Subject: AC servo motor for small machine-tool axes

We build small lathes and machining centres. We need one AC servo motor with built-in position feedback for light feeds, turrets and tool magazines, 20,000 a year. It is a mid-priced product: cost matters, but a motor that stops a machine costs us more.

It must give 3 N m at stall, 7 N m at peak, and 0.5 kW continuously at 3,000 rpm. Our 200 V class three-phase amplifier supplies 6 A continuously and 15 A at peak. Torque ripple at rated torque should stay under 5%, and balance should be G2.5. Belts pull on the shaft tip with up to 700 N. At that load and a mean of 1,000 rpm we want 20,000 hours from the bearings. The axes are horizontal, so no brake is needed.

The machine fixes these sizes: flange 142 mm square, pilot 130 h7 and 5 mm high, four 11 mm holes on a 165 mm circle, with a clear bore of 100 mm for the shaft. The shaft end is 19 h6, 35 mm long, its tip 46 mm from the mounting face, with a 6 mm DIN 6885 keyway 28 mm long, open at the tip. Power comes through an MS3102A18-10P receptacle. Signals use a 15-way D-sub under our cable's sealing cover, which two M3 screws hold, 53.4 mm apart. The amplifier expects 32,768 counts a turn over RS-422, with a winding over-temperature alarm in the data, and supplies 5 V.

Behind the flange we have 185 mm of length. Only the power connector and its mount may stand outside the flange's square, up to 120 mm from the shaft axis without its plug. Mass should be under 6.5 kg. The motor must take our M8 DIN 580 lifting eye with the power connector up or down.

Coolant splashes everywhere, so we need IP65 with both cables fitted, at up to 40 °C. Our fitters must be able to change the feedback unit on the machine without retuning the amplifier.

The designer's answer:

**What the shaft asks for**

Two load cases set the sizes. The first is torque: 3 N m held at stall with no fan, and 7 N m in bursts. The 0.5 kW at 3,000 rpm needs only 500 / 314 = 1.6 N m, so stall sets the winding's continuous current. The second is the belt: 700 N at a tip 46 mm ahead of the mounting face.

**The stack as the body**

The flange gives me a 142 mm square. I could shrink the stator into a tube. Its magnetic circuit ends at a radius of 63.5, so a 4 mm tube would fit, but it adds a bored part and one more joint for heat to cross. I let the laminations be the body instead: an octagon 140 across flats and 39 long, between two brackets, with four M5 x 85 bolts through its corners. Outside the yoke, windows take out iron that carries little flux, and a closed rim of 2.5 remains.

The belt also loads this joint. With the bearings' middles 68 apart, the rear one pushes with 700 x 54 / 68 = 556 N, 54 behind the front joint. That is 30 N m, or about 200 N in the worst bolt, far below the 5 kN or so to which these M5 bolts are tightened. Two slotted spring pins align stack and brackets, and carry earth through every sheet.

**Torque from ferrite**

Rare-earth magnets would make a shorter motor, but not at a middling price, so I use ferrite. Laid on the surface of a 91 mm rotor, eight poles have 36 mm of magnet width each. Set as spokes between the poles, two 21 mm magnets feed each pole, 42 mm in all. Leakage aside, the surface rotor would need about a sixth more length for the same flux. I choose spokes: sixteen blocks of 21 x 12 in two packs, 38 long together.

The stator has 24 slots and twelve coils of 46 turns, each spanning three slots, which is one pole pitch. Such a winding is simple but ripples, so the rotor's packs are stepped by 7.5 degrees, half a slot pitch. One sheet does for both, because its poles sit 3.75 degrees off its locating tab and the front pack is the rear one turned over.

I estimate 3 N m at 5.3 A with 4% ripple, and just over 7 N m at 15 A at the worst angle. At 5.3 A the 1.0 mm wire carries 5.3 / 0.785 = 6.7 A/mm². The back voltage follows from the torque per ampere: 3 / 5.3 x 314 / √3 = 103 V between lines at full speed, hot and loaded. Cold magnets and no load raise it to about 125 V by estimate, still within the 200 V amplifier's reach. Copper loss at stall is about 85 W hot, and I expect a rise near 65 K on a machine's flange. A thermostat on the coil heads opens at 140 °C.

**Shaft and bearings**

The front bearing takes 700 x 122 / 68 = 1,256 N. A 6204 at 12.8 kN would last about 17,600 h at 1,000 rpm, which is too short; some makers rate it at 13.5 kN, but that only just passes. A 6205 at 14 kN gives (14,000 / 1,256)³ = 1,385 million turns, or 23,000 h. It is held both ways. The rear 6203 slides in its bore against a wave washer, so heat can lengthen the shaft freely.

The shaft is C45, turned and ground. At the root of the 19 mm end, 35 from the tip, bending is 24.5 N m and the stress 24,500 / 673 = 36 MPa. It is about the same at the keyway's closed end. Even a notch factor of 3 makes that only 108 MPa, and C45 stands about 250 in reversed bending. The rotor packs are pressed on, 0.012 to 0.089 tight, and a tab in their bore fixes their angle.

The oil seal is 78 across, far larger than the shaft needs. Through its bore I can fit the bearing, its 74 mm retainer and the circlip from the front.

**Feedback that a fitter can change**

A code disc straight on the motor's tail would be cheapest. But it runs 0.7 from its detector while the stack's length strays by 0.25, and a fitter would have to set bare glass on a machine. So the encoder is a closed unit with its own spindle in two 6800 bearings. A nylon cross coupling joins it to the shaft, with 1.5 of end float. A disc of 2,048 lines, interpolated sixteen times, gives 32,768 counts.

Tab, slots, cross pin and flats clock disc to magnets. Each encoder stores its remaining offset, so any unit suits any motor. For fitting, the slot in the shaft's tail is set upright, with the keyway on top, and the spindle's slot to two notches in the spigot.

**Processes at 20,000 a year**

Brackets and encoder base are die-cast in A380. That asks for draft, cored holes, walls near 3.5 and 0.5 of stock on machined faces. The front bracket's pilot, seal bore and bearing seat are turned in one chucking, so they share one axis. A motor takes 78 stator and 76 rotor sheets of M400-50A, over three million a year together, which pays for dies that also clinch the packs. Encoder cap and coupling are moulded. Bearings, seal, connectors, magnets, thermostat and slot liners are bought.

**Leads and coolant**

Three phase leads rise from the rear coil heads through a pedestal to the receptacle, and earth starts from a lug in the rear bracket. Their slack, needed for soldering, lies behind a polyester guard that shuts off the rotor. The thermostat reaches the encoder through spring contacts, so changing the unit needs no soldering. Six signal leads run from board to D-sub.

The lip seal, a gasket under the receptacle, O-rings on both sides of the encoder base, and varnish and sealant on the stack keep coolant out. The D-sub has no seal of its own and relies on the cable's cover.

**Order of assembly**

Front bearing and retainer go into their bracket, then the wound stator. The rotor enters from behind, through rear coil heads that leave the bore clear. Circlip and seal follow from the front, then the rear bracket and tie bolts. Receptacle, thermostat contact, coupling and finished encoder come last. For service, four M4 screws free the encoder.

**Check against the brief**

- Stall and peak torque, ripple: to be tested. The margin at 7 N m is thin, and I expect about 15% ripple at 15 A. If the peak falls short, stack and rotor packs must grow, for which the room leaves 21.
- 0.5 kW at 3,000 rpm: voltage fits by estimate; heating to be tested. The estimate relies on a metal machine flange.
- Amplifier current: 5.3 A and 15 A by estimate, to be tested.
- 700 N at the tip: met, 108 MPa with notches against about 250.
- Bearing life: 20,000 h of fatigue life met by calculation, with 23,000 h in front and over 80,000 h behind (9.6 kN at 556 N). At a steady 3,000 rpm under full load the front one's is only 7,700 h. Grease life isn't shown, and must be worked out from the bearings' temperature before release.
- Balance G2.5: to be measured on each rotor. This allows about 7 g mm a plane, and the end plates' pockets hold putty for 45.
- Flange, pilot, shaft end, connectors: met as drawn, with 142 square, 130 h7 x 5, four 11 mm holes on 165, 19 h6 x 35 with its tip at 46, keyway 6 x 28, and M3 inserts 53.4 apart.
- Counts, RS-422 and alarm: met in the layout; the link is to be tested with the amplifier.
- Room: met, 164 of 185 behind the mounting face. Pedestal and receptacle reach 107 of the allowed 120 above the axis, and the rest stays inside the 142 square. In front, the seal's boss is 88 across and passes the 100 bore.
- Mass: 5 to 5.5 kg by estimate, to be weighed.
- Lifting eye: met at top and bottom for the loose motor; 13.5 of thread takes its 13 mm shank. Its 20 mm collar overhangs the mounting face by 4, so the eye comes out before the flange is bolted up. I must ask the buyer whether that will do; if not, the eyes must move back by at least 4.
- IP65 and 40 °C: to be tested, with plug and cover fitted.
- Encoder change without retuning: to be tested on a machine. The coupling also closes half a turn out. With eight poles the commutation repeats there, but the index moves and the axis's reference with it. This stays open: both slots and their tongues must be made lopsided, so that each pair closes one way only.
- Cost: not costed; pieces, dies and assembly have yet to be priced before release.

design.py (build123d, millimetres) builds the pieces and their assembly, and ends with product, the parts list, where each made piece names the folder of its shop programs. Its other words: bodies: what moves as one, the first standing still; joins: how the copies of a body hold; joints: a tree, each at 0 in the pose drawn; flexible: thin and springy; cables: drawn only; order: each copy with the way it comes from, and how far; show: about six seconds of the product at work; stands: false if it is held, hung or bolted down; mounted: what a wall, door or bench holds; set: formed after fitting; part_of: the larger machine; carries: the load of its use; yearly: how many are made in a year; spec: the ratings, loads, sizes and flows of such a product; drives: what moves each axis; tools: tool points with their payload; tolerances: datums, sizes and fits that matter, by piece. Part 1 of 3:

FILE: design.py
"""AC servo motor, 142 flange, 3 N m, 3000 rpm: stepped eight-pole ferrite spoke rotor, caseless stator, optical serial encoder.

Pieces are built with Z along the shaft and Y up. A station is a place along the shaft, from the mounting face.
"""
import functools
import math

from build123d import *


# Flange: IEC 60072 pilot 130 h7, four holes on 165
FLANGE, FLANGE_T, CORNER_D, CORNER_R, COLLAR_BLEND = 142, 9, 190, 2.5, 0.5
LAND, LAND_STEP = 4, 0.75  # front land of the flange's edge, ahead of the die's parting
MOUNT_PCD, MOUNT_D = 165, 11
MOUNT_SEAT, POCKET_RIM, POCKET_DEPTH = 19, 3, 3.5  # back of the flange
PILOT_D, PILOT_H = 130, 5
BOSS_D, BOSS_H = 88, 10
EYE_M, EYE_AT, EYE_BOSS_D = 8, -6, 12  # M8 lifting eyes, top and bottom
EYE_DEPTH, EYE_DRILL, EYE_FOOT = 13.5, 15.5, 52.5  # a DIN 580 eye with its shank of 13 seats on its collar
GATE_PAD = (20, 35)  # flat pad on the top edge, from and to
GUSSET = (31, -15, 39)  # web behind that pad: its tip across and along, and its toe
AXIS_HEIGHT = FLANGE / 2

# Body
BODY_AF, REAR_AF, BODY_R, BODY_BLEND = 140, 138, 3, 1
STACK_FRONT, STACK_REAR, REAR_FACE = -22, -61, -98
REAR_L = STACK_REAR - REAR_FACE
TIE_PCD, TIE_M, TIE_L, TIE_ANGLE = 140, 5, 85, 22.5
TIE_DEPTH = 11
DOWEL_D, DOWEL_L, DOWEL_ANGLE, DOWEL_DEPTH = 4, 50, 157.5, 7
DOWEL_WALL, DOWEL_GRIP = 0.8, 0.04  # ISO 8752 spring pins, 4.5 when free: they press on every sheet and both brackets, and earth the stack

# Die castings
STOCK, DRAFT, CORE_DRAFT, BORE_DRAFT = 0.5, 1.5, 2, 3
WALL, RIB, LUG_R = 3.5, 3.4, 4.75
LEAD_IN, TOOL_R = 0.5, 0.5
ROOM_AF = BODY_AF - 2 * WALL

# Threads: pitch, tap drill, clearance hole
METRIC = {2.5: (0.45, 2.05, 2.9), 3: (0.5, 2.5, 3.4), 4: (0.7, 3.3, 4.5), 5: (0.8, 4.2, 5.5), 8: (1.25, 6.8, 9)}

# Bearings: bore, outside, width, shoulder of the inner ring
FRONT_BEARING = (25, 52, 15, 33.6)  # 6205
REAR_BEARING = (17, 40, 12, 24.4)  # 6203
SPINDLE_BEARING = (10, 19, 5, 12.9)  # 6800
BALL_SHARE, BALL_PLAY = 0.3, 0.03  # a ball's diameter, as a share of outside less bore; its play in the raceway
SHAFT_GRIP = 0.008  # the shaft's journals are js6 about this, the middle of a k6 fit; their bearings have clearance C3
JOURNAL_GRIP = 0.004  # the encoder spindle's journal
FRONT_SEAT, REAR_SEAT = -15.5, -70  # stations of the shaft's two bearing shoulders
FRONT_HUB_D, FRONT_SHOULDER_D, FRONT_SHOULDER_T = 61, 46, 2
RETAINER_AT = FRONT_SEAT + FRONT_BEARING[2]
RETAINER_FLOOR = RETAINER_AT - 0.15  # the outer ring stands proud by more than its width strays, so the retainer clamps it
RETAINER_D, RETAINER_T, RETAINER_PCD, RETAINER_M, RETAINER_DEPTH = 74, 2, 63, 4, 9.5
REAR_HUB_D, REAR_SHOULDER_D, REAR_SHOULDER_T = 48, 32, 3
WAVE_D, WAVE_BORE, WAVE_T, WAVE_GAP, WAVE_PRESS = 39.5, 33, 0.4, 2, 0.3
CIRCLIP_T, GROOVE_D, GROOVE_W = 1.2, 23.9, 1.3  # DIN 471, 25

# Oil seal 24 x 78 x 8
SEAL_BORE, SEAL_D, SEAL_W = 24, 78, 8
SEAL_GRIP = 0.3  # oversize of its rubber rim
SEAL_AT = BOSS_H - SEAL_W
SEAL_DIMPLES = ((35, 10, 3), (23.4, 6, 30))  # radius, pairs, first angle
GARTER_R, GARTER_D, GARTER_AT = 14.6, 1.4, 4.6

# Shaft: 19 h6 end with a DIN 6885 keyway
SHAFT_D, SHAFT_TIP, SHAFT_L, SHAFT_ROOT_R = 19, 46, 35, 1
KEY_W, KEY_DEPTH, KEY_L, KEY_TURN = 6, 3.5, 28, 41
TIP_M, TIP_SIDE_M, TIP_SPAN = 4, 3, 10
TIP_DEPTH, TIP_SIDE_DEPTH = 10, 6
COLLAR_D, CORE_BORE, NECK_D, TAIL_D, SHAFT_END = 31, 28, 22, 15, -89
CORE_GRIP, CORE_BAND = 0.05, 0.032  # rotor packs on the shaft; what their punched bore may stray each way
TAB_SEAT_W, TAB_SEAT_DEPTH, TAB_H, TAB_R, TAB_PLAY = 6, 2.5, 2, 0.4, 0.1  # a tab in the sheets' bore clocks the packs in this keyway
RELIEF_W, RELIEF_DEPTH = 2, 0.2  # run-out for the grinding wheel
CENTRE_D = 6  # centre hole in the tail
SLOT_W, SLOT_DEPTH, SLOT_LEAD_IN = 4, 6, 1  # drive slots for the coupling

# Laminations: the die interlocks them by half-sheared pegs, and a pierced end sheet starts each pack.
# It counts them by the strip's measured thickness, so that each rotor pack, and the stator's two together, hold their length within 0.25
SHEET, PACKS = 0.5, 2
PEG_D, PEG_H, PEG_GRIP = 2, 0.25, 0.02

# Stator: a seam between its two packs runs round the middle of the body
STACK_L = STACK_FRONT - STACK_REAR
STACK_MID = (STACK_FRONT + STACK_REAR) / 2
STATOR_PACK = round(STACK_L / PACKS / SHEET)
SLOTS, BORE_D, TOOTH, SLOT_MOUTH = 24, 92, 5.5, 2.2
SLOT_TOP, SLOT_BOTTOM, SLOT_R, TIP_R = 47.5, 59, 2, 0.3
SLOT_PITCH = 360 / SLOTS
YOKE, YOKE_RIM, YOKE_WEB, YOKE_LUG, STATOR_PEG_R = 4.5, 2.5, 5, 11, 66  # windows lighten the iron outside the yoke
LINER_T, LINER_GAP, CUFF = 0.25, 3, 2
WEDGE_T, WEDGE_R, WEDGE_LAP = 0.5, 0.5, 3
TURNS, COPPER_D = 46, 1  # of one coil: its copper fills 45% of the lined slot
COIL_SPAN, COIL_NECK = 3, 3  # slots spanned; length beyond the stack before it bends
COIL_START, COIL_FINISH = -6, 6  # degrees from the middle of a rear head to where its wire begins and ends
HEAD_W, HEAD_H, HEAD_R, HEAD_BEND = 7, 9, 2, 1  # a coil's head: radial, axial, corners, inner bend
INNER_TIER, OUTER_TIER = 50.5, 58  # radii of the rear heads, through which the rotor enters
FRONT_TUCK = 3.5  # the front heads are formed so much further in, clear of the lifting eyes
HEAD_BACK = STACK_REAR - COIL_NECK - HEAD_BEND - HEAD_H
THERMOSTAT_D, THERMOSTAT_T, THERMOSTAT_ANGLE = 9, 4, 44  # on the rear heads of two phases
GUARD_D, GUARD_BORE, GUARD_T, GUARD_AT, GUARD_M, GUARD_DEPTH = 92, 48.5, 1, -72, 3, 6.5

# Rotor: the front pack is the rear one turned over
POLES, ROTOR_D, ROTOR_L, CROWN_R = 8, 91, 38, 27
STEP = SLOT_PITCH / 2  # between the packs, so that their cogging and torque ripple cancel
MAGNET_T, MAGNET_W, MAGNET_FOOT, RESIN = 12, 21, 21.5, 0.1
MAGNET_L = ROTOR_L / PACKS - 0.5  # shorter than the shortest pack, so that riveting loads no ferrite
HOOK, LEDGE = 1.5, 1  # over and under a magnet
CORE_RING_D, SPOKE_W, SPOKE_L, ROTOR_PEG_R = 35, 0.8, 2.2, 28  # a spoke, thin enough to saturate, ties each pole to the ring on the shaft
POLE_WINDOW_TOP, POLE_WINDOW_W = 42, 13
ROD_D, ROD_HOLE, ROD_PCD, ROD_HEAD_D, ROD_HEAD_H = 4, 4.1, 70, 6.5, 1.5
PLATE_D, PLATE_T, PLATE_PLAY = 82, 2.5, 0.2
BALANCE_D, BALANCE_PCD = 11, 65  # pockets for balancing putty: up to 45 g mm in each plate, where G2.5 leaves 7
ROD_L = ROTOR_L + 2 * PLATE_T
ROTOR_PACK = round(ROTOR_L / PACKS / SHEET)
CORE_REAR, CORE_FRONT = STACK_MID - ROTOR_L / 2, STACK_MID + ROTOR_L / 2

# Power receptacle MS3102A18-10P (MIL-DTL-5015, shell 18, 1 1/8-18 UNEF) on its pedestal
PEDESTAL, PEDESTAL_TOP, PEDESTAL_R, PEDESTAL_DRAFT = 35, 85, 1.5, 1
PEDESTAL_AT = REAR_FACE + PEDESTAL / 2
PEDESTAL_WAY, PEDESTAL_DEPTH = 27, 8.5  # cable way; depth of the threads
SOCKET_FLANGE, SOCKET_T, SOCKET_SCREWS, SOCKET_M, GASKET_T = 34, 2, 27, 3, 1
SOCKET_H, SOCKET_NECK_D, SOCKET_BORE = 21, 26.6, 24.6
SOCKET_THREAD_D, SOCKET_PITCH, SOCKET_TURNS = 28.6, 25.4 / 18, 11
PIN_D, PIN_SQUARE, PIN_TIP = 2.4, 6.6, 18.5
POWER_PINS = {"A": (1, -1), "B": (1, 1), "C": (-1, 1), "D": (-1, -1)}  # side and row in insert 18-10: clockwise on the pins' face, with the key between D and A
BARREL_D, BARREL_L, INSULATOR_D, CUP_L = 22, 8, 19, 5
GASKET_SQUEEZE = 0.2
SOCKET_WASHER, EARTH_WASHER = (3.1, 6.2, 0.8), (4.1, 7.6, 0.9)  # DIN 127 B: bore, outside, thickness
EARTH_R, EARTH_M, EARTH_TOP, EARTH_DEPTH, LUG_T, LUG_L = 44, 4, 14, 8.5, 0.8, 15

# Encoder: heights are from its seat on the rear bracket
SEAT_D, SEAT_H, REGISTER_L = 86, 1, 7
ENCODER_SEAT = REAR_FACE - SEAT_H
BASE_D, BASE_T, BASE_PCD, BASE_M, BASE_DEPTH = 84, 5, 74, 4, 8.5
SPIGOT_D, SPIGOT_H, SPIGOT_BORE, SPIGOT_PLAY = 40, 6, 32, 0.03
MARK_W, MARK_DEPTH = 2, 1.2  # two notches in the spigot: with the keyway up, the spindle's slot is set to them for fitting
FEED_R, FEED_ANGLE, FEED_D, FEED_L, FEED_DEPTH, FEED_GAP, FEED_PITCH = 24, 67.5, 5, 4, 10, 0.5, 1.6  # contacts that take the thermostat into the encoder
RIM_D, RIM_BORE, RIM_H = 59.3, 54, 6
CORD, CORD_GROOVE, RIM_ROOT = 1.5, 2.1, 57.6  # the cap's O-ring is greased, and squeezed by 23%
SEAT_RING, SEAT_GROOVE_DEPTH = 62, 1.2  # O-ring in the face of the seat, round spigot and contacts
BASE_HUB_D, BASE_HUB_END, BASE_SHOULDER_D = 26, -19, 16
SPINDLE_SEAT, SPACER_D, SPACER_L, SPACER_BORE, SPACER_EDGE = -1, 12.5, 6, 10.2, 0.2
PACK_BORE = SPINDLE_BEARING[1] + 0.02  # H8, for retaining compound
PACK_CORNER_R = 0.3  # at that bore's shoulder: the most that a 6800's corner clears
PACK_END = SPINDLE_SEAT - 2 * SPINDLE_BEARING[2] - SPACER_L
SPINDLE_STEP = PACK_END + 0.5
COUPLING_D, COUPLING_T, TONGUE_H, TONGUE_T, TONGUE_DRAFT = 15, 2, 6, 1.6, 0.5
COUPLING_GAP = 0.75  # at each face: it takes up what the stack's length strays
PAD_W, PAD_H = 1.5, 0.15  # two on a tongue bear on one flank of the slot
LEAF_T, LEAF_PLAY, BEAD_R, BEAD_AT, LEAF_PRESS = 0.9, 0.05, 0.4, 5.3, 0.12  # a leaf presses on the other flank with 8 N, and follows wear
SPINDLE_NOSE = SHAFT_END - ENCODER_SEAT - COUPLING_T - 2 * COUPLING_GAP
SPINDLE_HEAD_D, SPINDLE_TAIL_D, SPINDLE_END, HUB_GRIP = 12.5, 8, -24, 0.03
HUB_FLANGE_D, HUB_FLANGE_T = 22, 1.5
HUB_PIN_D, HUB_PIN_L, HUB_PIN_AT, HUB_FORK_W, HUB_FORK_DEPTH = 1.5, 12, -18.3, 1.55, 2.3  # a cross pin clocks the hub to the drive slot
DISC_D, DISC_BORE, DISC_T, DISC_AT, TRACK_R = 40, 14, 1, -21.5, 17
DISC_PLAY = 0.2  # the disc is centred on its track before the glue sets
DISC_FLAT = 6  # from the axis: a flat in the disc's bore clocks index and commutation tracks to the hub
EMITTER_D, EMITTER_L, EMITTER_POST_D, WIRE_SLOT, WIRE_SLOT_DEPTH = 5, 5, 9, 3, 8
BOARD_D, BOARD_BORE, BOARD_T, BOARD_AT = 56, 10, 1.6, -25
POST_PCD, POST_D, POST_M, POST_DEPTH, POST_ANGLE = 49, 5.5, 2.5, 5.5, 30
BOARD_HOLE_D, NOTCH_W, NOTCH_FOOT = 2.7, 5, 23
BOARD_PIN_D, BOARD_PIN_L, BOARD_PIN_DEPTH, BOARD_PIN_HOLE = 2, 6, 4, 2.1  # two dowels locate the detector over the tracks
DETECTOR = (5, 5, 1.8)
SIGNAL_HEADER_AT, EMITTER_HEADER_AT, HEADER_PITCH, HEADER_H, PLUG_H = (0, -13), (0, 14), 1.25, 4.2, 3  # JST GH

# Encoder cap
CAP_D, CAP_DRAFT, CAP_WALL = 64.4, 1, 2.2
DRUM_END, CAP_END, DECK = -138 - ENCODER_SEAT, -164 - ENCODER_SEAT, 3
BELLY, BELLY_STEP = -20, 5  # below this height the cap ends so much sooner
RECESS_W, RECESS_L, RECESS_DEPTH, RECESS_FLOOR = 41, 16, 7.5, 1.8
RECESS_AT = CAP_END + CAP_WALL + RECESS_L / 2
INSERT_SPAN, INSERT_FLANGE_D = 53.4, 6
INSERT_D, INSERT_L, INSERT_FLANGE_T = 4.6, 5.5, 0.6
EAR_W, EAR_T, CAP_M, SHELF_POCKET_D, SHELF_POCKET_L = 10, 3, 3, 5.6, 6
PRY_W, PRY_DEPTH, PRY_ANGLE = 6, 1.2, 22.5  # two notches in the mouth take a blade
MOUTH_FLARE, MOUTH_L = 0.9, 2  # lead-in for the O-ring, which runs on under those notches
DSUB_SPAN, DSUB_FLANGE, DSUB_SHELL, DSUB_PITCH, DSUB_ROWS = 33.3, (39.2, 12.5, 1), (24.7, 7.9, 6), 2.74, 2.84  # DA-15, IEC 60807-3
DSUB_BACK, DSUB_CUP = 4, 3
JACK_H = 4.5  # with the recess's floor, the 6.3 between mated flanges
DSUB_AT = DECK - RECESS_DEPTH - RECESS_FLOOR


def tan(degrees):
    return math.tan(math.radians(degrees))


def polar(radius, degrees):
    return radius * math.cos(math.radians(degrees)), radius * math.sin(math.radians(degrees))


def outline(corners, plane=Plane.XY):
    """A sketch through (x, y) corners; a third number rounds that corner."""
    if sum(a[0] * b[1] - a[1] * b[0] for a, b in zip(corners, corners[1:] + corners[:1])) < 0:
        corners = corners[::-1]
    with BuildSketch(plane) as sketch:
        Polygon(*[corner[:2] for corner in corners], align=None)
        for x, y, radius in (corner for corner in corners if len(corner) == 3):
            fillet(sketch.vertices().sort_by_distance((x, y, 0))[0], radius)
    return sketch.sketch


def section(corners):
    """Half of a round piece's section, in (radius, height) corners."""
    return outline(corners, Plane.XZ)


def both_sides(corners):
    """The corners, and their mirror image in the X axis."""
    return corners + [(x, -y, *radius) for x, y, *radius in corners[::-1] if y]


def octagon(across, z, radius=BODY_R):
    with BuildSketch(Plane.XY.offset(z)) as sketch:
        RegularPolygon(across / 2, 8, major_radius=False, rotation=22.5)
        fillet(sketch.vertices(), radius)
    return sketch.sketch


def room_outline(z):
    """Inside of a bracket at its joint, with lugs for the tie bolts and dowels."""
    with BuildSketch(Plane.XY.offset(z)) as sketch:
        RegularPolygon(ROOM_AF / 2, 8, major_radius=False, rotation=22.5)
        with PolarLocations(TIE_PCD / 2, 4, TIE_ANGLE):
            Circle(LUG_R, mode=Mode.SUBTRACT)
        with PolarLocations(TIE_PCD / 2, 2, DOWEL_ANGLE):
            Circle(LUG_R, mode=Mode.SUBTRACT)
        fillet(sketch.vertices(), 3.5)
    return sketch.sketch


def drill_depth(size, depth):
    return depth + round(2 * METRIC[size][0] * 2) / 2


def tapped(size, depth, drilled=None):
    """A blind tapped hole with a countersunk mouth, from z = 0 down."""
    r, core, sink, floor = size / 2, METRIC[size][1] / 2, 0.05 * size, -(drilled or drill_depth(size, depth))
    with BuildPart() as hole:
        revolve(section([(0, 0), (r + sink, 0), (r, -sink), (r, -depth), (core, -depth), (core, floor), (0, floor)]), Axis.Z)
    return hole.part


def dowel_hole(diameter=DOWEL_D, depth=DOWEL_DEPTH):
    """Reamed H7, from z = 0 down."""
    r = diameter / 2
    with BuildPart() as hole:
        revolve(section([(0, 0), (r + 0.3, 0), (r, -0.3), (r, -depth), (r - 0.1, -depth), (r - 0.1, -depth - 1), (0, -depth - 1)]), Axis.Z)
    return hole.part


def drive_slot():
    """For a tongue of the coupling: along X, from z = 0 down, with a lead-in on both flanks."""
    half, mouth = SLOT_W / 2, SLOT_W / 2 + SLOT_LEAD_IN
    with BuildPart() as slot:
        extrude(outline([(mouth, 0), (half, -SLOT_LEAD_IN), (half, -SLOT_DEPTH), (-half, -SLOT_DEPTH), (-half, -SLOT_LEAD_IN), (-mouth, 0)], Plane.YZ), TAIL_D, both=True)
    return slot.part


def turned(corners, degrees):
    cos, sin = polar(1, degrees)
    return [(x * cos - y * sin, x * sin + y * cos, *radius) for x, y, *radius in corners]


def lamination(face, pegs, pierced=False):
    """One sheet, with a pit above and a peg below at each place; an end sheet has holes there."""
    with BuildPart() as sheet:
        extrude(face, SHEET)
        with Locations([(*at, SHEET) for at in pegs]):
            Cylinder(PEG_D / 2, SHEET if pierced else PEG_H, align=DOWN, mode=Mode.SUBTRACT)
        if not pierced:
            with Locations(pegs):
                Cylinder((PEG_D + PEG_GRIP) / 2, PEG_H, align=DOWN)
    return sheet.part


def core_pin(diameter, depth):
    """A cored hole, from z = 0 down."""
    with BuildPart() as pin:
        Cone(diameter / 2 - depth * tan(CORE_DRAFT), diameter / 2, depth, align=DOWN)
        fillet(pin.edges().group_by(Axis.Z)[0], 0.6)
    return pin.part


def ribs(profile, angles, root, height):
    """Radial ribs with draft, standing on the plane z = root and trimmed to a round profile."""
    with BuildPart() as web:
        with BuildSketch(Plane.XY.offset(root)):
            with Locations([Rot(Z=angle) * Pos(45, 0) for angle in angles]):
                Rectangle(60, RIB)
        extrude(amount=height, taper=DRAFT)
        revolve(section(profile), Axis.Z, mode=Mode.INTERSECT)
    return web.part


UP, DOWN = (Align.CENTER, Align.CENTER, Align.MIN), (Align.CENTER, Align.CENTER, Align.MAX)
BACK, UPWARD = Rot(Y=180), Rot(X=-90)


# ---- Front bracket: origin in the middle of the mounting face

def front_room():
    """What the core half of the die leaves hollow."""
    joint, ceiling, crown = STACK_FRONT - STOCK, RETAINER_AT - 4, PILOT_H - WALL
    hub, hub_end = FRONT_HUB_D / 2, FRONT_SEAT - FRONT_SHOULDER_T
    inner, outer = SEAL_D / 2 + WALL, PILOT_D / 2 - 4
    with BuildPart() as room:
        extrude(room_outline(joint), ceiling - joint, taper=CORE_DRAFT)
        fillet(room.edges().group_by(Axis.Z)[-1], 1.5)
        revolve(section([(inner - 1.5, ceiling - 1), (inner - 1.5, ceiling), (inner, ceiling, 1.2), (inner + 0.4, crown, 1.5), (outer - 0.4, crown, 1.5),
                         (outer, ceiling, 1), (outer + 1.2, ceiling), (outer + 1.2, ceiling - 1)]), Axis.Z)
        # bearing hub, ribs and bosses for the retainer's screws
        revolve(section([(0, hub_end), (hub - 0.5, hub_end, 1), (hub, ceiling, 1.5), (hub + 2, ceiling), (hub + 2, 0), (0, 0)]), Axis.Z, mode=Mode.SUBTRACT)
        add(ribs([(hub - 2, crown + 1), (hub - 2, hub_end + 2), (hub + 1, hub_end + 2), (inner + 3, ceiling - 1, 5), (75, ceiling - 1), (75, crown + 1)],
                 [TIE_ANGLE + 45 * k for k in range(8)], crown + 1, hub_end - crown), mode=Mode.SUBTRACT)
        with Locations((0, 0, ceiling + 1)), PolarLocations(RETAINER_PCD / 2, 4, TIE_ANGLE):
            Cone(4.1, 4.6, RETAINER_DEPTH + 3, align=DOWN, mode=Mode.SUBTRACT)
        add(eye_pads(), mode=Mode.SUBTRACT)
    return room.part


def eye_pads():
    """Metal round the lifting eyes' threads."""
    r = EYE_BOSS_D / 2
    with BuildPart() as pads:
        with BuildSketch(Plane.XZ) as pad:
            Polygon((-r, EYE_AT - r), (r, EYE_AT - r), (r + 0.8, PILOT_H), (-r - 0.8, PILOT_H), align=None)
            fillet(pad.vertices().group_by(Axis.Y)[0], r - 0.5)
        extrude(amount=FLANGE / 2, both=True)
        with Locations((0, 0, EYE_AT - r - 1)):
            Cone(EYE_FOOT + 0.1, EYE_FOOT - 0.7, 20, align=UP, mode=Mode.SUBTRACT)
    return pads.part


def flange_pads():
    """Bosses round the lifting eyes, and the gate pad with its web, all flush with the flange's edge."""
    (start, end), (tip, back, toe) = GATE_PAD, GUSSET
    with BuildPart() as pads:
        with BuildSketch(Plane.XY.offset(-LAND)) as edge:
            Rectangle(FLANGE, FLANGE)
        extrude(edge.sketch, LAND + STOCK, taper=DRAFT)
        extrude(edge.sketch, STACK_FRONT + LAND, taper=DRAFT)
        with BuildPart(mode=Mode.INTERSECT):
            with BuildSketch(Plane.XZ), Locations((0, EYE_AT)):
                Circle(EYE_BOSS_D / 2)
            extrude(amount=FLANGE, both=True)
            extrude(outline([(start + 0.3, STOCK), (start, -LAND), (start + 3, back), (tip, back, 3), (toe, 1 - FLANGE_T), (end, -LAND), (end - 0.3, STOCK)],
                            Plane.XZ.offset(-FLANGE / 2 - 1)), 14)
    return pads.part


def flange_pockets():
    """They thin the flange's corners from behind, and leave a rim and a seat for each bolt."""
    with BuildPart() as pockets:
        with BuildSketch(Plane.XY.offset(-FLANGE_T)) as mouths:
            Rectangle(FLANGE - 2 * POCKET_RIM, FLANGE - 2 * POCKET_RIM)
            RegularPolygon(BODY_AF / 2 + 1, 8, major_radius=False, rotation=22.5, mode=Mode.SUBTRACT)
            with PolarLocations(MOUNT_PCD / 2, 4, 45):
                Rectangle(2 * MOUNT_SEAT, MOUNT_SEAT, mode=Mode.SUBTRACT)
            with Locations((GUSSET[2] + 1, FLANGE / 2)):
                Rectangle(MOUNT_SEAT, MOUNT_SEAT + 10, align=(Align.MAX, Align.CENTER), mode=Mode.SUBTRACT)
            fillet(mouths.vertices(), 1.5)
        extrude(amount=POCKET_DEPTH, taper=2 * BORE_DRAFT)
    return pockets.part


def eye_cores():
    """Two slides core the holes for the lifting eyes."""
    with BuildPart() as cores:
        with PolarLocations(0, 2), Locations(Pos(0, FLANGE / 2, EYE_AT) * UPWARD):
            add(core_pin(METRIC[EYE_M][1] - STOCK, EYE_DRILL))
    return cores.part


@functools.cache
def front_casting():
    """As it leaves the die, with stock on the faces that are machined."""
    pilot, boss, seal, recess = PILOT_D / 2 + STOCK, BOSS_D / 2 + STOCK, SEAL_D / 2 - STOCK, RETAINER_D / 2 + 0.5 - STOCK
    bore, shoulder, lean = FRONT_BEARING[1] / 2 - STOCK + 0.1, FRONT_SHOULDER_D / 2 - STOCK, tan(BORE_DRAFT)
    collar = -STACK_FRONT - FLANGE_T
    with BuildPart() as casting:
        for side, height in ((FLANGE, LAND - FLANGE_T), (FLANGE - 2 * LAND_STEP, LAND + STOCK)):
            with BuildSketch(Plane.XY.offset(-LAND)) as edge:
                Rectangle(side, side)
                Circle(CORNER_D / 2, mode=Mode.INTERSECT)
                fillet(edge.vertices(), CORNER_R)
            extrude(amount=height, taper=DRAFT)
        extrude(octagon(BODY_AF + 2 * collar * tan(DRAFT), -FLANGE_T, BODY_R + collar * tan(DRAFT)), -collar - STOCK, taper=DRAFT)
        fillet(casting.faces().filter_by(Plane.XY).sort_by(Axis.Z)[1].inner_wires()[0].edges(), COLLAR_BLEND)
        add(flange_pads())
        revolve(section([(0, 0), (pilot + 2, 0), (pilot + 2, STOCK), (pilot + 0.2, STOCK, 0.8), (pilot, PILOT_H + STOCK, 0.8), (boss + 0.2, PILOT_H + STOCK, 0.8),
                         (boss, BOSS_H + STOCK, 0.8), (0, BOSS_H + STOCK)]), Axis.Z)
        add(front_room(), mode=Mode.SUBTRACT)
        revolve(section([(0, BOSS_H + 1), (seal + 0.1, BOSS_H + 1), (seal + 0.1 - SEAL_W * lean, SEAL_AT + STOCK, 0.5), (recess, SEAL_AT + STOCK),
                         (recess - 0.2, RETAINER_FLOOR + STOCK, 0.8), (bore, RETAINER_FLOOR + STOCK), (bore - 0.55, FRONT_SEAT + STOCK, 0.8),
                         (shoulder, FRONT_SEAT + STOCK), (shoulder - 0.3, STACK_FRONT), (0, STACK_FRONT)]), Axis.Z, mode=Mode.SUBTRACT)
        add(flange_pockets(), mode=Mode.SUBTRACT)
        add(eye_cores(), mode=Mode.SUBTRACT)
        with Locations((0, 0, -FLANGE_T)), PolarLocations(MOUNT_PCD / 2, 4, 45):
            Cone(MOUNT_D / 2 - STOCK - 0.3, MOUNT_D / 2 - STOCK + 0.1, FLANGE_T + STOCK, align=UP, mode=Mode.SUBTRACT)
        with Locations((0, 0, RETAINER_FLOOR + STOCK)), PolarLocations(RETAINER_PCD / 2, 4, TIE_ANGLE):
            add(core_pin(METRIC[RETAINER_M][1] - 0.2, RETAINER_DEPTH), mode=Mode.SUBTRACT)
        with PolarLocations(TIE_PCD / 2, 4, TIE_ANGLE), Locations(Pos(Z=STACK_FRONT - STOCK) * BACK):
            add(core_pin(METRIC[TIE_M][1] - 0.2, TIE_DEPTH + 2), mode=Mode.SUBTRACT)
        with PolarLocations(TIE_PCD / 2, 2, DOWEL_ANGLE), Locations(Pos(Z=STACK_FRONT - STOCK) * BACK):
            add(core_pin(DOWEL_D - 0.3, TIE_DEPTH + 3), mode=Mode.SUBTRACT)
    return casting.part


# Turned in one chucking: face, pilot and boss from the outside in; then seal bore, retainer recess and bearing seat
FRONT_OUTSIDE = [(CORNER_D / 2 + 1, 0), (PILOT_D / 2, 0, TOOL_R), (PILOT_D / 2, PILOT_H - LEAD_IN), (PILOT_D / 2 - LEAD_IN, PILOT_H),
                 (BOSS_D / 2, PILOT_H, TOOL_R), (BOSS_D / 2, BOSS_H - LEAD_IN), (BOSS_D / 2 - LEAD_IN, BOSS_H)]
FRONT_INSIDE = [(SEAL_D / 2 + 0.3, BOSS_H), (SEAL_D / 2, BOSS_H - 0.8), (SEAL_D / 2, SEAL_AT, TOOL_R), (RETAINER_D / 2 + 0.5, SEAL_AT),
                (RETAINER_D / 2 + 0.5, RETAINER_FLOOR, TOOL_R), (FRONT_BEARING[1] / 2 + LEAD_IN, RETAINER_FLOOR), (FRONT_BEARING[1] / 2, RETAINER_FLOOR - LEAD_IN),
                (FRONT_BEARING[1] / 2, FRONT_SEAT, TOOL_R), (FRONT_SHOULDER_D / 2, FRONT_SEAT)]


def make_front_bracket():
    with BuildPart() as bracket:
        add(front_casting())
        revolve(section([(FRONT_OUTSIDE[0][0], STACK_FRONT), *FRONT_OUTSIDE, *FRONT_INSIDE, (FRONT_SHOULDER_D / 2, STACK_FRONT)]), Axis.Z, mode=Mode.INTERSECT)
        with PolarLocations(MOUNT_PCD / 2, 4, 45):
            CounterSinkHole(MOUNT_D / 2, MOUNT_D / 2 + 0.3, counter_sink_angle=90)
        with PolarLocations(0, 2), Locations(Pos(0, FLANGE / 2, EYE_AT) * UPWARD):
            add(tapped(EYE_M, EYE_DEPTH, EYE_DRILL), mode=Mode.SUBTRACT)
        with PolarLocations(RETAINER_PCD / 2, 4, TIE_ANGLE), Locations((0, 0, RETAINER_FLOOR)):
            add(tapped(RETAINER_M, RETAINER_DEPTH), mode=Mode.SUBTRACT)
        with PolarLocations(TIE_PCD / 2, 4, TIE_ANGLE), Locations(Pos(Z=STACK_FRONT) * BACK):
            add(tapped(TIE_M, TIE_DEPTH), mode=Mode.SUBTRACT)
        with PolarLocations(TIE_PCD / 2, 2, DOWEL_ANGLE), Locations(Pos(Z=STACK_FRONT) * BACK):
            add(dowel_hole(), mode=Mode.SUBTRACT)
    return bracket.part


# ---- Rear bracket: origin in the middle of its rear face

REAR_SLOPE = (BODY_AF - REAR_AF) / 2 / REAR_L
REAR_HUB_TOP = REAR_SEAT - REAR_FACE + 1
REAR_FLOOR = REAR_SEAT - REAR_BEARING[2] - WAVE_GAP - REAR_FACE
REGISTER_FLOOR = REAR_FLOOR - REAR_SHOULDER_T
GUARD_SEAT = GUARD_AT - REAR_FACE
# The lugs are cored from both ends: count, first angle, diameter and depth from the joint, depth from the rear
LUG_CORES = ((4, TIE_ANGLE, TIE_M, 17, 17), (2, DOWEL_ANGLE, DOWEL_D - 0.3, 12, 17))


def rear_room():
    """What the core half of the die leaves hollow."""
    hub = REAR_HUB_D / 2
    with BuildPart() as room:
        extrude(room_outline(REAR_L + STOCK), WALL - REAR_L - STOCK, taper=CORE_DRAFT)
        fillet(room.edges().group_by(Axis.Z)[0], 1.5)
        revolve(section([(0, 0), (hub + 3, 0), (hub + 3, WALL), (hub + 0.6, WALL, 1.5), (hub - 0.2, REAR_HUB_TOP, 1), (0, REAR_HUB_TOP)]), Axis.Z, mode=Mode.SUBTRACT)
        add(ribs([(hub - 2, 0), (hub - 2, 22), (hub + 2, 22), (BASE_PCD / 2 - 2, 11, 5), (75, 9), (75, 0)], [45 * k for k in range(8) if k != 2], 2, 22), mode=Mode.SUBTRACT)
        with Locations((0, 0, 2)):
            with PolarLocations(BASE_PCD / 2, 4, 45):
                Cone(4.6, 4.1, BASE_DEPTH + 2, align=UP, mode=Mode.SUBTRACT)
                Cone(3.7, 3, GUARD_SEAT + STOCK - 2, align=UP, mode=Mode.SUBTRACT)
            with Locations((-EARTH_R, 0)):
                Cone(4.8, 4.3, EARTH_TOP + STOCK - 2, align=UP, mode=Mode.SUBTRACT)
    return room.part


def pedestal_plane(height):
    return Plane((0, height, PEDESTAL / 2), x_dir=(1, 0, 0), z_dir=(0, 1, 0))


def pedestal():
    """With the blend at its foot, on a slab that is sunk in the bracket's top flat."""
    top, foot = REAR_AF / 2 - 0.02, ROOM_AF / 2
    with BuildPart() as block:
        extrude(outline([(foot, -REAR_L), (top - REAR_SLOPE * REAR_L, -REAR_L), (top + REAR_SLOPE * 2 * REAR_L, 2 * REAR_L), (foot, 2 * REAR_L)], Plane.YZ), PEDESTAL / 2 + 3, both=True)
        with BuildSketch(pedestal_plane(foot)):
            RectangleRounded(PEDESTAL, PEDESTAL, PEDESTAL_R)
        extrude(amount=PEDESTAL_TOP + STOCK - foot, taper=PEDESTAL_DRAFT)
        fillet(block.faces().sort_by_distance((0, top, -REAR_L / 2))[0].inner_wires()[0].edges(), BODY_BLEND)
        Box(FLANGE, 2 * FLANGE, REAR_L, align=UP, mode=Mode.INTERSECT)
    return block.part


def cable_way():
    """The slide's core through the pedestal."""
    with BuildPart() as way:
        with BuildSketch(pedestal_plane(PEDESTAL_TOP + STOCK)) as mouth:
            Rectangle(PEDESTAL_WAY, PEDESTAL_WAY)
            with GridLocations(SOCKET_SCREWS, SOCKET_SCREWS, 2, 2):
                Circle(3.6, mode=Mode.SUBTRACT)
            fillet(mouth.vertices(), 2.5)
        extrude(amount=ROOM_AF / 2 - 2.5 - PEDESTAL_TOP, taper=CORE_DRAFT)
    return way.part


@functools.cache
def rear_casting():
    """As it leaves the die, with stock on the faces that are machined."""
    bore, register, shoulder = REAR_BEARING[1] / 2 - STOCK + 0.1, SPIGOT_D / 2 - STOCK + 0.1, REAR_SHOULDER_D / 2
    with BuildPart() as casting:
        extrude(octagon(BODY_AF + 2 * STOCK * REAR_SLOPE, REAR_L + STOCK, BODY_R + 0.5), -REAR_L - STOCK, taper=math.degrees(math.atan(REAR_SLOPE)))
        add(pedestal())
        Cone(SEAT_D / 2 - 0.2, SEAT_D / 2, SEAT_H + STOCK, align=DOWN)
        add(rear_room(), mode=Mode.SUBTRACT)
        add(cable_way(), mode=Mode.SUBTRACT)
        revolve(section([(0, -3), (register + 0.05, -3), (register - 0.55, REGISTER_FLOOR, 1), (shoulder - 0.2, REGISTER_FLOOR), (shoulder, REAR_FLOOR + STOCK),
                         (bore - 0.55, REAR_FLOOR + STOCK, 0.8), (bore, REAR_HUB_TOP + 1), (0, REAR_HUB_TOP + 1)]), Axis.Z, mode=Mode.SUBTRACT)
        for count, angle, front_d, front_l, rear_l in LUG_CORES:
            with PolarLocations(TIE_PCD / 2, count, angle):
                with Locations((0, 0, REAR_L + STOCK)):
                    add(core_pin(front_d, front_l), mode=Mode.SUBTRACT)
                with Locations(BACK):
                    add(core_pin(TIE_M, rear_l), mode=Mode.SUBTRACT)
        with PolarLocations(BASE_PCD / 2, 4, 45), Locations(Pos(Z=-SEAT_H - STOCK) * BACK):
            add(core_pin(METRIC[BASE_M][1] - 0.2, BASE_DEPTH + 1), mode=Mode.SUBTRACT)
        with Locations((-EARTH_R, 0, EARTH_TOP + STOCK)):
            add(core_pin(METRIC[EARTH_M][1] - 0.2, EARTH_DEPTH + 1), mode=Mode.SUBTRACT)
    return casting.part


def make_rear_bracket():
    bore, register = REAR_BEARING[1] / 2, SPIGOT_D / 2
    with BuildPart() as bracket:
        add(rear_casting())
        # joint face, encoder seat and top of the pedestal
        with Locations((0, PEDESTAL_TOP, -SEAT_H)):
            Box(200, 200, REAR_L + SEAT_H, align=(Align.CENTER, Align.MAX, Align.MIN), mode=Mode.INTERSECT)
        # bearing seat and encoder register, both H7
        revolve(section([(0, REAR_FLOOR), (bore, REAR_FLOOR), (bore, REAR_HUB_TOP - LEAD_IN), (bore + LEAD_IN, REAR_HUB_TOP), (0, REAR_HUB_TOP)]), Axis.Z, mode=Mode.SUBTRACT)
        revolve(section([(0, REGISTER_L - SEAT_H), (register, REGISTER_L - SEAT_H), (register, 1 - SEAT_H), (register + tan(30), -SEAT_H), (0, -SEAT_H)]), Axis.Z, mode=Mode.SUBTRACT)
        with PolarLocations(TIE_PCD / 2, 4, TIE_ANGLE):
            Hole(METRIC[TIE_M][2] / 2)
        with PolarLocations(TIE_PCD / 2, 2, DOWEL_ANGLE), Locations((0, 0, REAR_L)):
            add(dowel_hole(), mode=Mode.SUBTRACT)
        with PolarLocations(BASE_PCD / 2, 4, 45), Locations(Pos(Z=-SEAT_H) * BACK):
            add(tapped(BASE_M, BASE_DEPTH), mode=Mode.SUBTRACT)
        with Locations(pedestal_plane(PEDESTAL_TOP)), GridLocations(SOCKET_SCREWS, SOCKET_SCREWS, 2, 2):
            add(tapped(SOCKET_M, PEDESTAL_DEPTH), mode=Mode.SUBTRACT)
        # groove for the O-ring under the encoder, and seat of the thermostat's contact
        with BuildSketch(Plane.XZ), Locations((SEAT_RING / 2 + CORD / 2, -SEAT_H)):
            Rectangle(CORD_GROOVE, 2 * SEAT_GROOVE_DEPTH)
        revolve(axis=Axis.Z, mode=Mode.SUBTRACT)
        with Locations((*polar(FEED_R, FEED_ANGLE), -SEAT_H)):
            Cylinder(FEED_D / 2, FEED_DEPTH, align=UP, mode=Mode.SUBTRACT)
        # posts for the lead guard, spot-faced
        with Locations((0, 0, GUARD_SEAT)), PolarLocations(BASE_PCD / 2, 4, 45):
            Cylinder(6, 2, align=UP, mode=Mode.SUBTRACT)
            add(tapped(GUARD_M, GUARD_DEPTH), mode=Mode.SUBTRACT)
        # earth point, spot-faced
        with Locations((-EARTH_R, 0, EARTH_TOP)):
            Cylinder(6, 2, align=UP, mode=Mode.SUBTRACT)
            add(tapped(EARTH_M, EARTH_DEPTH), mode=Mode.SUBTRACT)
    return bracket.part


def make_lead_guard():
    """Closes the ring between bearing hub and coil heads, so that no lead's slack reaches the rotor."""
    with BuildPart() as guard:
        with BuildSketch():
            Circle(GUARD_D / 2)
            Circle(GUARD_BORE / 2, mode=Mode.SUBTRACT)
            with PolarLocations(BASE_PCD / 2, 4, 45):
                Circle(METRIC[GUARD_M][2] / 2, mode=Mode.SUBTRACT)
        extrude(amount=GUARD_T)
    return guard.part


# ---- Stator

def slot_side(x, inset=0, *radius):
    """A corner on a slot's side, drawn in by inset, at x along its middle; the teeth have parallel sides."""
    return (x, x * tan(SLOT_PITCH / 2) - (TOOTH / 2 + inset) / math.cos(math.radians(SLOT_PITCH / 2)), *radius)


def slot_floor(inset=0):
    return slot_side(SLOT_BOTTOM - inset, inset, SLOT_R - inset)


def yoke_window():
    """Between the web in the middle of the flat on the X axis and the lug in its next corner."""
    rim, web, corner = BODY_AF / 2 - YOKE_RIM, YOKE_WEB / 2, 22.5
    (cos, sin), aside = polar(1, corner / 2), YOKE_LUG / 2 / math.cos(math.radians(corner))
    lug_x = (SLOT_BOTTOM + YOKE + aside * sin) / (cos + tan(corner) * sin)
    return [((SLOT_BOTTOM + YOKE - web * sin) / cos, web, 1), (rim, web, 1), (rim, rim * tan(corner) - aside, 1), (lug_x, lug_x * tan(corner) - aside, 1)]


SLOT = both_sides([(BORE_D / 2 - 1, SLOT_MOUTH / 2), (SLOT_TOP, SLOT_MOUTH / 2), slot_side(SLOT_TOP, 0, TIP_R), slot_floor()])
YOKE_WINDOWS = [yoke_window(), [(x, -y, radius) for x, y, radius in yoke_window()[::-1]]]
STATOR_PEGS = [polar(STATOR_PEG_R, 45 * k) for k in range(8)]


@functools.cache
def stator_face():
    with BuildSketch() as face:
        add(octagon(BODY_AF, 0))
        # bore, slots, windows and holes
        Circle(BORE_D / 2, mode=Mode.SUBTRACT)
        with PolarLocations(0, SLOTS, SLOT_PITCH / 2):
            add(outline(SLOT), mode=Mode.SUBTRACT)
        for window in YOKE_WINDOWS:
            with PolarLocations(0, 8):
                add(outline(window), mode=Mode.SUBTRACT)
        with PolarLocations(TIE_PCD / 2, 4, TIE_ANGLE):
            Circle(METRIC[TIE_M][2] / 2, mode=Mode.SUBTRACT)
        with PolarLocations(TIE_PCD / 2, 2, DOWEL_ANGLE):
            Circle(DOWEL_D / 2, mode=Mode.SUBTRACT)
    return face.sketch


def make_stator_sheet():
    return lamination(stator_face(), STATOR_PEGS)


def make_stator_end_sheet():
    return lamination(stator_face(), STATOR_PEGS, pierced=True)


# The wedge lies inside the liner: its outer and inner corner, and the same two at the end of a leg
WEDGE_AT = SLOT_TOP + LINER_T
WEDGE_OUT, WEDGE_IN = slot_side(WEDGE_AT, LINER_T, WEDGE_R + WEDGE_T), slot_side(WEDGE_AT + WEDGE_T, LINER_T + WEDGE_T, WEDGE_R)
LAP_OUT = slot_side(WEDGE_AT + WEDGE_LAP, LINER_T)
LAP_IN = slot_side(LAP_OUT[0] + polar(WEDGE_T, SLOT_PITCH / 2)[1], LINER_T + WEDGE_T)
WEDGE = both_sides([WEDGE_IN, LAP_IN, LAP_OUT, WEDGE_OUT])


def make_slot_liner():
    """Folded to the slot and turned in under both tooth tips, with a cuff at each end."""
    with BuildPart() as liner:
        with BuildSketch():
            add(outline(both_sides([slot_side(SLOT_TOP, 0, TIP_R), slot_floor()])))
            add(outline(both_sides([slot_side(WEDGE_AT, LINER_T), slot_floor(LINER_T)])), mode=Mode.SUBTRACT)
            with Locations((SLOT_TOP, 0)):
                Rectangle(4 * LINER_T, LINER_GAP, mode=Mode.SUBTRACT)
        extrude(amount=STACK_L / 2 + CUFF, both=True)
    return liner.part


def make_slot_wedge():
    """A channel that closes the slot and laps the liner: over 4 of creepage from wire to iron."""
    with BuildPart() as wedge:
        extrude(outline(WEDGE), STACK_L / 2 + CUFF, both=True)
    return wedge.part


def coil_head(tier):
    """From the cuffs of two slots, over the slots between them."""
    leg, neck, bend = COIL_SPAN * SLOT_PITCH / 2, STACK_L / 2 + COIL_NECK, HEAD_BEND + HEAD_H / 2
    arch = leg - math.degrees(math.atan(bend / tier))
    with BuildPart() as head:
        with BuildSketch(Plane.XZ.rotated((0, 0, -arch))) as bundle, Locations((tier, neck + bend)):
            RectangleRounded(HEAD_W, HEAD_H, HEAD_R)
        revolve(bundle.sketch, Axis.Z, 2 * arch)
        with BuildPart() as knee:
            revolve(bundle.sketch, Axis((0, 0, neck), (*polar(1, -arch), 0)), 90)
            cuff = outline(turned(both_sides([WEDGE_IN, slot_floor(LINER_T + WEDGE_T)]), -leg), Plane.XY.offset(STACK_L / 2 + CUFF))
            loft([cuff.face(), knee.faces().sort_by(Axis.Z)[0]], ruled=True)
        mirror(knee.part, Plane.XZ)
    return head.part


def coil(tier):
    """Two legs in their slots and a taped head at each end; the turns are drawn as one bundle."""
    leg = COIL_SPAN * SLOT_PITCH / 2
    with BuildPart() as whole:
        with BuildSketch(), Locations(Rot(Z=leg), Rot(Z=-leg)):
            add(outline(both_sides([WEDGE_IN, LAP_IN, LAP_OUT, slot_floor(LINER_T)])))
        extrude(amount=STACK_L / 2 + CUFF, both=True)
        add(coil_head(tier - FRONT_TUCK))
        mirror(coil_head(tier), Plane.XY)
    return whole.part


def make_inner_coil():
    return coil(INNER_TIER)


def make_outer_coil():
    return coil(OUTER_TIER)


# ---- Rotor

def beside_spoke(radius, *rounding):
    """A corner on the side of the spoke that follows the magnet on the X axis."""
    return turned([(radius, -SPOKE_W / 2, *rounding)], 180 / POLES)[0]


# The sheet is an octagon whose rounded corners are the crowns of the poles; a pocket opens each flat
ROTOR_AF, POLE_FLANK = 2 * (polar(ROTOR_D / 2 - CROWN_R, 180 / POLES)[0] + CROWN_R), MAGNET_T / 2 + RESIN
POLE_ANGLES = [STEP / 2 + 360 * k / POLES for k in range(POLES)]
POCKET = both_sides([(ROTOR_AF / 2 + 1, POLE_FLANK - HOOK), (MAGNET_FOOT + MAGNET_W, POLE_FLANK - HOOK, 0.3), (MAGNET_FOOT + MAGNET_W, POLE_FLANK, 0.3),
                     (MAGNET_FOOT - 2 * RESIN, POLE_FLANK, 0.3), (MAGNET_FOOT - 2 * RESIN, POLE_FLANK - LEDGE, 0.3), (MAGNET_FOOT - LEDGE, POLE_FLANK - LEDGE, 0.3),
                     beside_spoke(CORE_RING_D / 2 + SPOKE_L, 0.5), beside_spoke(CORE_RING_D / 2, 0.5), (CORE_RING_D / 2, 0, 8)])
# A pole's window: the rod lies in one inner corner in the rear pack, and in the other in the front pack
ROD_X, ROD_Y = polar(ROD_PCD / 2, STEP / 2)
POLE_WINDOW = both_sides([(ROD_X - ROD_HOLE / 2, ROD_Y + ROD_HOLE / 2 - 0.4, ROD_HOLE / 2), (POLE_WINDOW_TOP, POLE_WINDOW_W / 2, 1.5)])
ROTOR_PEGS = [polar(ROTOR_PEG_R, angle) for angle in POLE_ANGLES]

@functools.cache
def rotor_face():
    """All eight poles in one, punched true to the bore; the tab is on top, half the step off a pole."""
    with BuildSketch() as face:
        RegularPolygon(ROTOR_AF / 2, POLES, major_radius=False, rotation=STEP / 2)
        fillet(face.vertices(), CROWN_R)
        with PolarLocations(0, POLES, STEP / 2 + 180 / POLES):
            add(outline(POCKET), mode=Mode.SUBTRACT)
        with PolarLocations(0, POLES, STEP / 2):
            add(outline(POLE_WINDOW), mode=Mode.SUBTRACT)
        Circle(CORE_BORE / 2, mode=Mode.SUBTRACT)
        with Locations((0, CORE_BORE / 2)):
            RectangleRounded(TAB_SEAT_W - TAB_PLAY, 2 * TAB_H, TAB_R)
    return face.sketch


def make_pole_sheet():
    return lamination(rotor_face(), ROTOR_PEGS)


def make_pole_end_sheet():
    return lamination(rotor_face(), ROTOR_PEGS, pierced=True)


def make_magnet():
    """Magnetised across its thickness."""
    with BuildPart() as magnet:
        Box(MAGNET_W, MAGNET_T, MAGNET_L)
        chamfer(magnet.edges().filter_by(Axis.Z), 0.4)
    return magnet.part


def make_end_plate():
    """Non-magnetic, so that it does not short the poles; it keeps the magnets in, and is a balancing plane."""
    with BuildPart() as plate:
        with BuildSketch():
            Circle(PLATE_D / 2)
            Circle((CORE_BORE + PLATE_PLAY) / 2, mode=Mode.SUBTRACT)
            with PolarLocations(ROD_PCD / 2, POLES):
                Circle(ROD_HOLE / 2, mode=Mode.SUBTRACT)
            with PolarLocations(BALANCE_PCD / 2, POLES, 180 / POLES):
                Circle(BALANCE_D / 2, mode=Mode.SUBTRACT)
        extrude(amount=PLATE_T)
    return plate.part


ROD_HEAD = [(0, -ROD_HEAD_H), (ROD_HEAD_D / 2, -ROD_HEAD_H, 0.6), (ROD_HEAD_D / 2, 0), (ROD_D / 2, 0)]


def make_pole_rod():
    """A long rivet through both packs and both end plates, as set."""
    with BuildPart() as rod:
        revolve(section(ROD_HEAD + [(r, ROD_L - z, *edge) for r, z, *edge in ROD_HEAD[::-1]]), Axis.Z)
    return rod.part


# Ground seats of the shaft: diameter, from, to
SHAFT_STEP, COLLAR_REAR, CORE_END = SHAFT_TIP - SHAFT_L, CORE_FRONT + PLATE_T, CORE_REAR - PLATE_T - 2.5
TAB_SEAT_END = CORE_FRONT + TAB_SEAT_W / 2 + 0.5
REAR_JOURNAL_END = REAR_SEAT - REAR_BEARING[2] - LEAD_IN
SEATS = {"end": (SHAFT_D, SHAFT_STEP + SHAFT_ROOT_R, SHAFT_TIP), "seal": (SEAL_BORE, SEAL_AT + 0.5, SHAFT_STEP),
         "front": (FRONT_BEARING[0] + SHAFT_GRIP, FRONT_SEAT + RELIEF_W, SEAL_AT + 0.5), "core": (CORE_BORE + CORE_GRIP, CORE_END, COLLAR_REAR - RELIEF_W / 2),
         "rear": (REAR_BEARING[0] + SHAFT_GRIP, REAR_JOURNAL_END, REAR_SEAT - RELIEF_W)}
# Grooves: root diameter, from, to
GROOVES = {"circlip": (GROOVE_D, RETAINER_AT, RETAINER_AT + GROOVE_W),
           "front": (FRONT_BEARING[0] - 2 * RELIEF_DEPTH, FRONT_SEAT, SEATS["front"][1]), "core": (CORE_BORE - 2 * RELIEF_DEPTH, SEATS["core"][2], COLLAR_REAR),
           "rear": (REAR_BEARING[0] - 2 * RELIEF_DEPTH, SEATS["rear"][2], REAR_SEAT)}


def shaft_contours(extra=0):
    """The shaft's outline from each end to the collar; extra is the grinding stock on its seats."""
    end, seal, front, core, rear = (SEATS[name][0] / 2 + extra for name in ("end", "seal", "front", "core", "rear"))
    collar, neck, tail, journal = COLLAR_D / 2, NECK_D / 2, TAIL_D / 2, SEATS["front"][2]
    nose = [(end - extra - 0.8, SHAFT_TIP), (end, SHAFT_TIP - 0.8 - extra), (end, SHAFT_STEP, SHAFT_ROOT_R), (seal - extra - 0.5, SHAFT_STEP), (seal, SHAFT_STEP - 1 - 2 * extra),
            (seal, journal), (front, journal - 1), (front, FRONT_SEAT), (collar - 0.3, FRONT_SEAT), (collar, FRONT_SEAT - 0.3)]
    back = [(tail - LEAD_IN, SHAFT_END), (tail, SHAFT_END + LEAD_IN), (tail, REAR_JOURNAL_END, TOOL_R), (rear - extra - 0.3, REAR_JOURNAL_END),
            (rear, REAR_JOURNAL_END + 0.6 + 2 * extra), (rear, REAR_SEAT), (neck - 0.3, REAR_SEAT), (neck, REAR_SEAT + 0.3), (neck, CORE_END, TOOL_R),
            (core - extra - 0.4, CORE_END), (core, CORE_END + 0.8 + 2 * extra), (core, COLLAR_REAR), (collar - 0.3, COLLAR_REAR), (collar, COLLAR_REAR + 0.3)]
    return nose, back


def make_shaft():
    """Origin in the plane of the mounting face; the keyway is on top."""
    nose, back = shaft_contours()
    with BuildPart() as shaft:
        revolve(section([(0, SHAFT_TIP), *nose, *back[::-1], (CENTRE_D / 2, SHAFT_END), (0, SHAFT_END + CENTRE_D / 2 / tan(30))]), Axis.Z)
        for root, start, end in GROOVES.values():
            revolve(section([(root / 2, start), (COLLAR_D, start), (COLLAR_D, end), (root / 2, end)]), Axis.Z, mode=Mode.SUBTRACT)
        with BuildSketch(Plane.XZ.offset(KEY_DEPTH - SHAFT_D / 2)), Locations((0, SHAFT_TIP)):
            SlotOverall(2 * KEY_L, KEY_W, rotation=90)
        extrude(amount=-KEY_DEPTH - 1, mode=Mode.SUBTRACT)
        # keyway for the tabs of the rotor packs
        with BuildSketch(Plane.XZ.offset(TAB_SEAT_DEPTH - CORE_BORE / 2)), Locations((0, CORE_END)):
            SlotOverall(2 * (TAB_SEAT_END - CORE_END), TAB_SEAT_W, rotation=90)
        extrude(amount=-2 * TAB_SEAT_DEPTH, mode=Mode.SUBTRACT)
        with Locations((0, 0, SHAFT_TIP)):
            add(tapped(TIP_M, TIP_DEPTH), mode=Mode.SUBTRACT)
            with GridLocations(TIP_SPAN, 0, 2, 1):
                add(tapped(TIP_SIDE_M, TIP_SIDE_DEPTH), mode=Mode.SUBTRACT)
        with Locations(Pos(Z=SHAFT_END) * Rot(Z=90) * BACK):
            add(drive_slot(), mode=Mode.SUBTRACT)
    return shaft.part


def make_bearing_retainer():
    """Clamps the front bearing's outer ring."""
    with BuildPart() as retainer:
        with BuildSketch():
            Circle(RETAINER_D / 2)
            Circle(FRONT_SHOULDER_D / 2, mode=Mode.SUBTRACT)
            with PolarLocations(RETAINER_PCD / 2, 4, TIE_ANGLE):
                Circle(METRIC[RETAINER_M][2] / 2, mode=Mode.SUBTRACT)
        extrude(amount=RETAINER_T)
    return retainer.part


# ---- Encoder: origins in the middle of its seat

def tongue(length):
    """Along X: a stiff bar with two pads, and beside it a leaf whose bead is drawn as moulded, a little into the slot's flank."""
    flank, tip = SLOT_W / 2, TONGUE_H - 0.2
    with BuildPart() as part:
        with BuildSketch(), Locations((0, PAD_H + TONGUE_T / 2 - flank)):
            RectangleRounded(length, TONGUE_T, 0.4)
        extrude(amount=TONGUE_H, taper=TONGUE_DRAFT)
        chamfer(part.edges().group_by(Axis.Z)[-1], 0.3)
        for side in (-1, 1):
            pad = [(-flank, 0), (-flank, tip - 0.8), (0.5 - flank, tip), (1 - flank, tip), (1 - flank, 0)]
            extrude(outline(pad, Plane.YZ.offset(side * (length - PAD_W - 1) / 2)), PAD_W / 2, both=True)
        with BuildSketch(), Locations((0, flank - LEAF_PLAY - LEAF_T / 2)):
            Rectangle(length - 1, LEAF_T)
        extrude(amount=TONGUE_H, taper=TONGUE_DRAFT)
        with BuildSketch(Plane.YZ), Locations((flank + LEAF_PRESS - BEAD_R, BEAD_AT)):
            Circle(BEAD_R)
        extrude(amount=length / 2 - 1, both=True)
    return part.part


def make_coupling():
    """Greased Oldham cross: one sprung tongue in the shaft's slot, the other in the spindle's."""
    with BuildPart() as cross:
        Cylinder(COUPLING_D / 2, COUPLING_T)
        for side, length in ((Rot(Z=90), TAIL_D - 2), (BACK, SPINDLE_HEAD_D - 1)):
            with Locations(side * Pos(Z=COUPLING_T / 2)):
                add(tongue(length))
    return cross.part


POST_FOOT = -BASE_T + 1.5
EMITTER_SEAT = BASE_HUB_END + EMITTER_L - 0.5


@functools.cache
def base_casting():
    """As it leaves the die, with stock on the faces that are machined."""
    flange, spigot, rim, hub = BASE_D / 2, SPIGOT_D / 2 + STOCK, RIM_D / 2 + STOCK, BASE_HUB_D / 2
    bore, shoulder, under, rim_end = SPINDLE_BEARING[1] / 2 - STOCK + 0.1, BASE_SHOULDER_D / 2 - STOCK, -BASE_T - STOCK, -BASE_T - RIM_H
    with BuildPart() as casting:
        revolve(section([(flange, STOCK), (flange - 0.2, under), (rim + 0.2, under, 0.8), (rim, rim_end), (RIM_BORE / 2 + 0.2, rim_end), (RIM_BORE / 2 - 0.2, POST_FOOT, 1.2),
                         (hub + 0.5, POST_FOOT, 1.2), (hub, BASE_HUB_END, 0.8), (shoulder - 0.15, BASE_HUB_END), (shoulder, PACK_END + STOCK), (bore - 0.55, PACK_END + STOCK, 0.5),
                         (bore, 0), (SPIGOT_BORE / 2 - 0.3, 0, 1.2), (SPIGOT_BORE / 2 + 0.1, SPIGOT_H + STOCK), (spigot, SPIGOT_H + STOCK), (spigot + 0.2, STOCK, 0.8)]), Axis.Z)
        with Locations((0, 0, POST_FOOT + 0.5)):
            for count, first in ((3, POST_ANGLE), (2, 0)):
                with PolarLocations(POST_PCD / 2, count, first):
                    Cone(POST_D / 2, POST_D / 2 + 0.6, POST_FOOT + 0.5 - BOARD_AT + STOCK, align=DOWN)
            with Locations((0, TRACK_R)):
                Cone(EMITTER_POST_D / 2, EMITTER_POST_D / 2 + 0.5, POST_FOOT + 0.5 - BASE_HUB_END, align=DOWN)
        with Locations(Pos(0, TRACK_R, BASE_HUB_END) * BACK):
            add(core_pin(EMITTER_D - 0.8, POST_FOOT - BASE_HUB_END - 1), mode=Mode.SUBTRACT)
        with BuildSketch(Plane.XY.offset(SPIGOT_H + STOCK)):
            Rectangle(SPIGOT_D + 4, MARK_W)
        extrude(amount=-MARK_DEPTH - STOCK, taper=10, mode=Mode.SUBTRACT)
    return casting.part


RIM_GROOVE = -BASE_T - RIM_H / 2
BASE_FRONT = [((SPIGOT_D - SPIGOT_PLAY) / 2 - LEAD_IN, SPIGOT_H), ((SPIGOT_D - SPIGOT_PLAY) / 2, SPIGOT_H - LEAD_IN), ((SPIGOT_D - SPIGOT_PLAY) / 2, 0, TOOL_R), (BASE_D / 2 + 1, 0)]
BASE_REAR = [(RIM_D / 2 - LEAD_IN, -BASE_T - RIM_H), (RIM_D / 2, -BASE_T - RIM_H + LEAD_IN), (RIM_D / 2, -BASE_T, TOOL_R), (BASE_D / 2 + 1, -BASE_T)]
BASE_BORE = [(PACK_BORE / 2 + LEAD_IN, 0), (PACK_BORE / 2, -LEAD_IN), (PACK_BORE / 2, PACK_END, PACK_CORNER_R), (BASE_SHOULDER_D / 2, PACK_END)]


def make_encoder_base():
    with BuildPart() as base:
        add(base_casting())
        revolve(section([(BASE_BORE[0][0], SPIGOT_H), *BASE_FRONT, *BASE_REAR[::-1], (BASE_REAR[0][0], BOARD_AT), (BASE_SHOULDER_D / 2, BOARD_AT), *BASE_BORE[::-1]]), Axis.Z, mode=Mode.INTERSECT)
        with BuildSketch(Plane.XZ), Locations((RIM_ROOT / 2, RIM_GROOVE)):
            Rectangle(2, CORD_GROOVE, align=(Align.MIN, Align.CENTER))
        revolve(axis=Axis.Z, mode=Mode.SUBTRACT)
        with Locations(polar(FEED_R, FEED_ANGLE)):
            Hole(FEED_D / 2)
        with PolarLocations(BASE_PCD / 2, 4, 45):
            Hole(METRIC[BASE_M][2] / 2)
        with PolarLocations(BASE_PCD / 2, 4):
            Hole(CAP_M / 2)
        with PolarLocations(POST_PCD / 2, 3, POST_ANGLE), Locations(Pos(Z=BOARD_AT) * BACK):
            add(tapped(POST_M, POST_DEPTH), mode=Mode.SUBTRACT)
        with PolarLocations(POST_PCD / 2, 2), Locations(Pos(Z=BOARD_AT) * BACK):
            add(dowel_hole(BOARD_PIN_D, BOARD_PIN_DEPTH), mode=Mode.SUBTRACT)
        # seat of the emitter, and a slot for its leads
        with Locations((0, TRACK_R, EMITTER_SEAT)):
            Cylinder(EMITTER_D / 2, EMITTER_L, align=DOWN, mode=Mode.SUBTRACT)
        with BuildSketch(Plane.XY.offset(BASE_HUB_END)), Locations((0, TRACK_R + EMITTER_POST_D / 4)):
            SlotCenterToCenter(EMITTER_POST_D / 2, WIRE_SLOT, rotation=90)
        extrude(amount=WIRE_SLOT_DEPTH, mode=Mode.SUBTRACT)
    return base.part
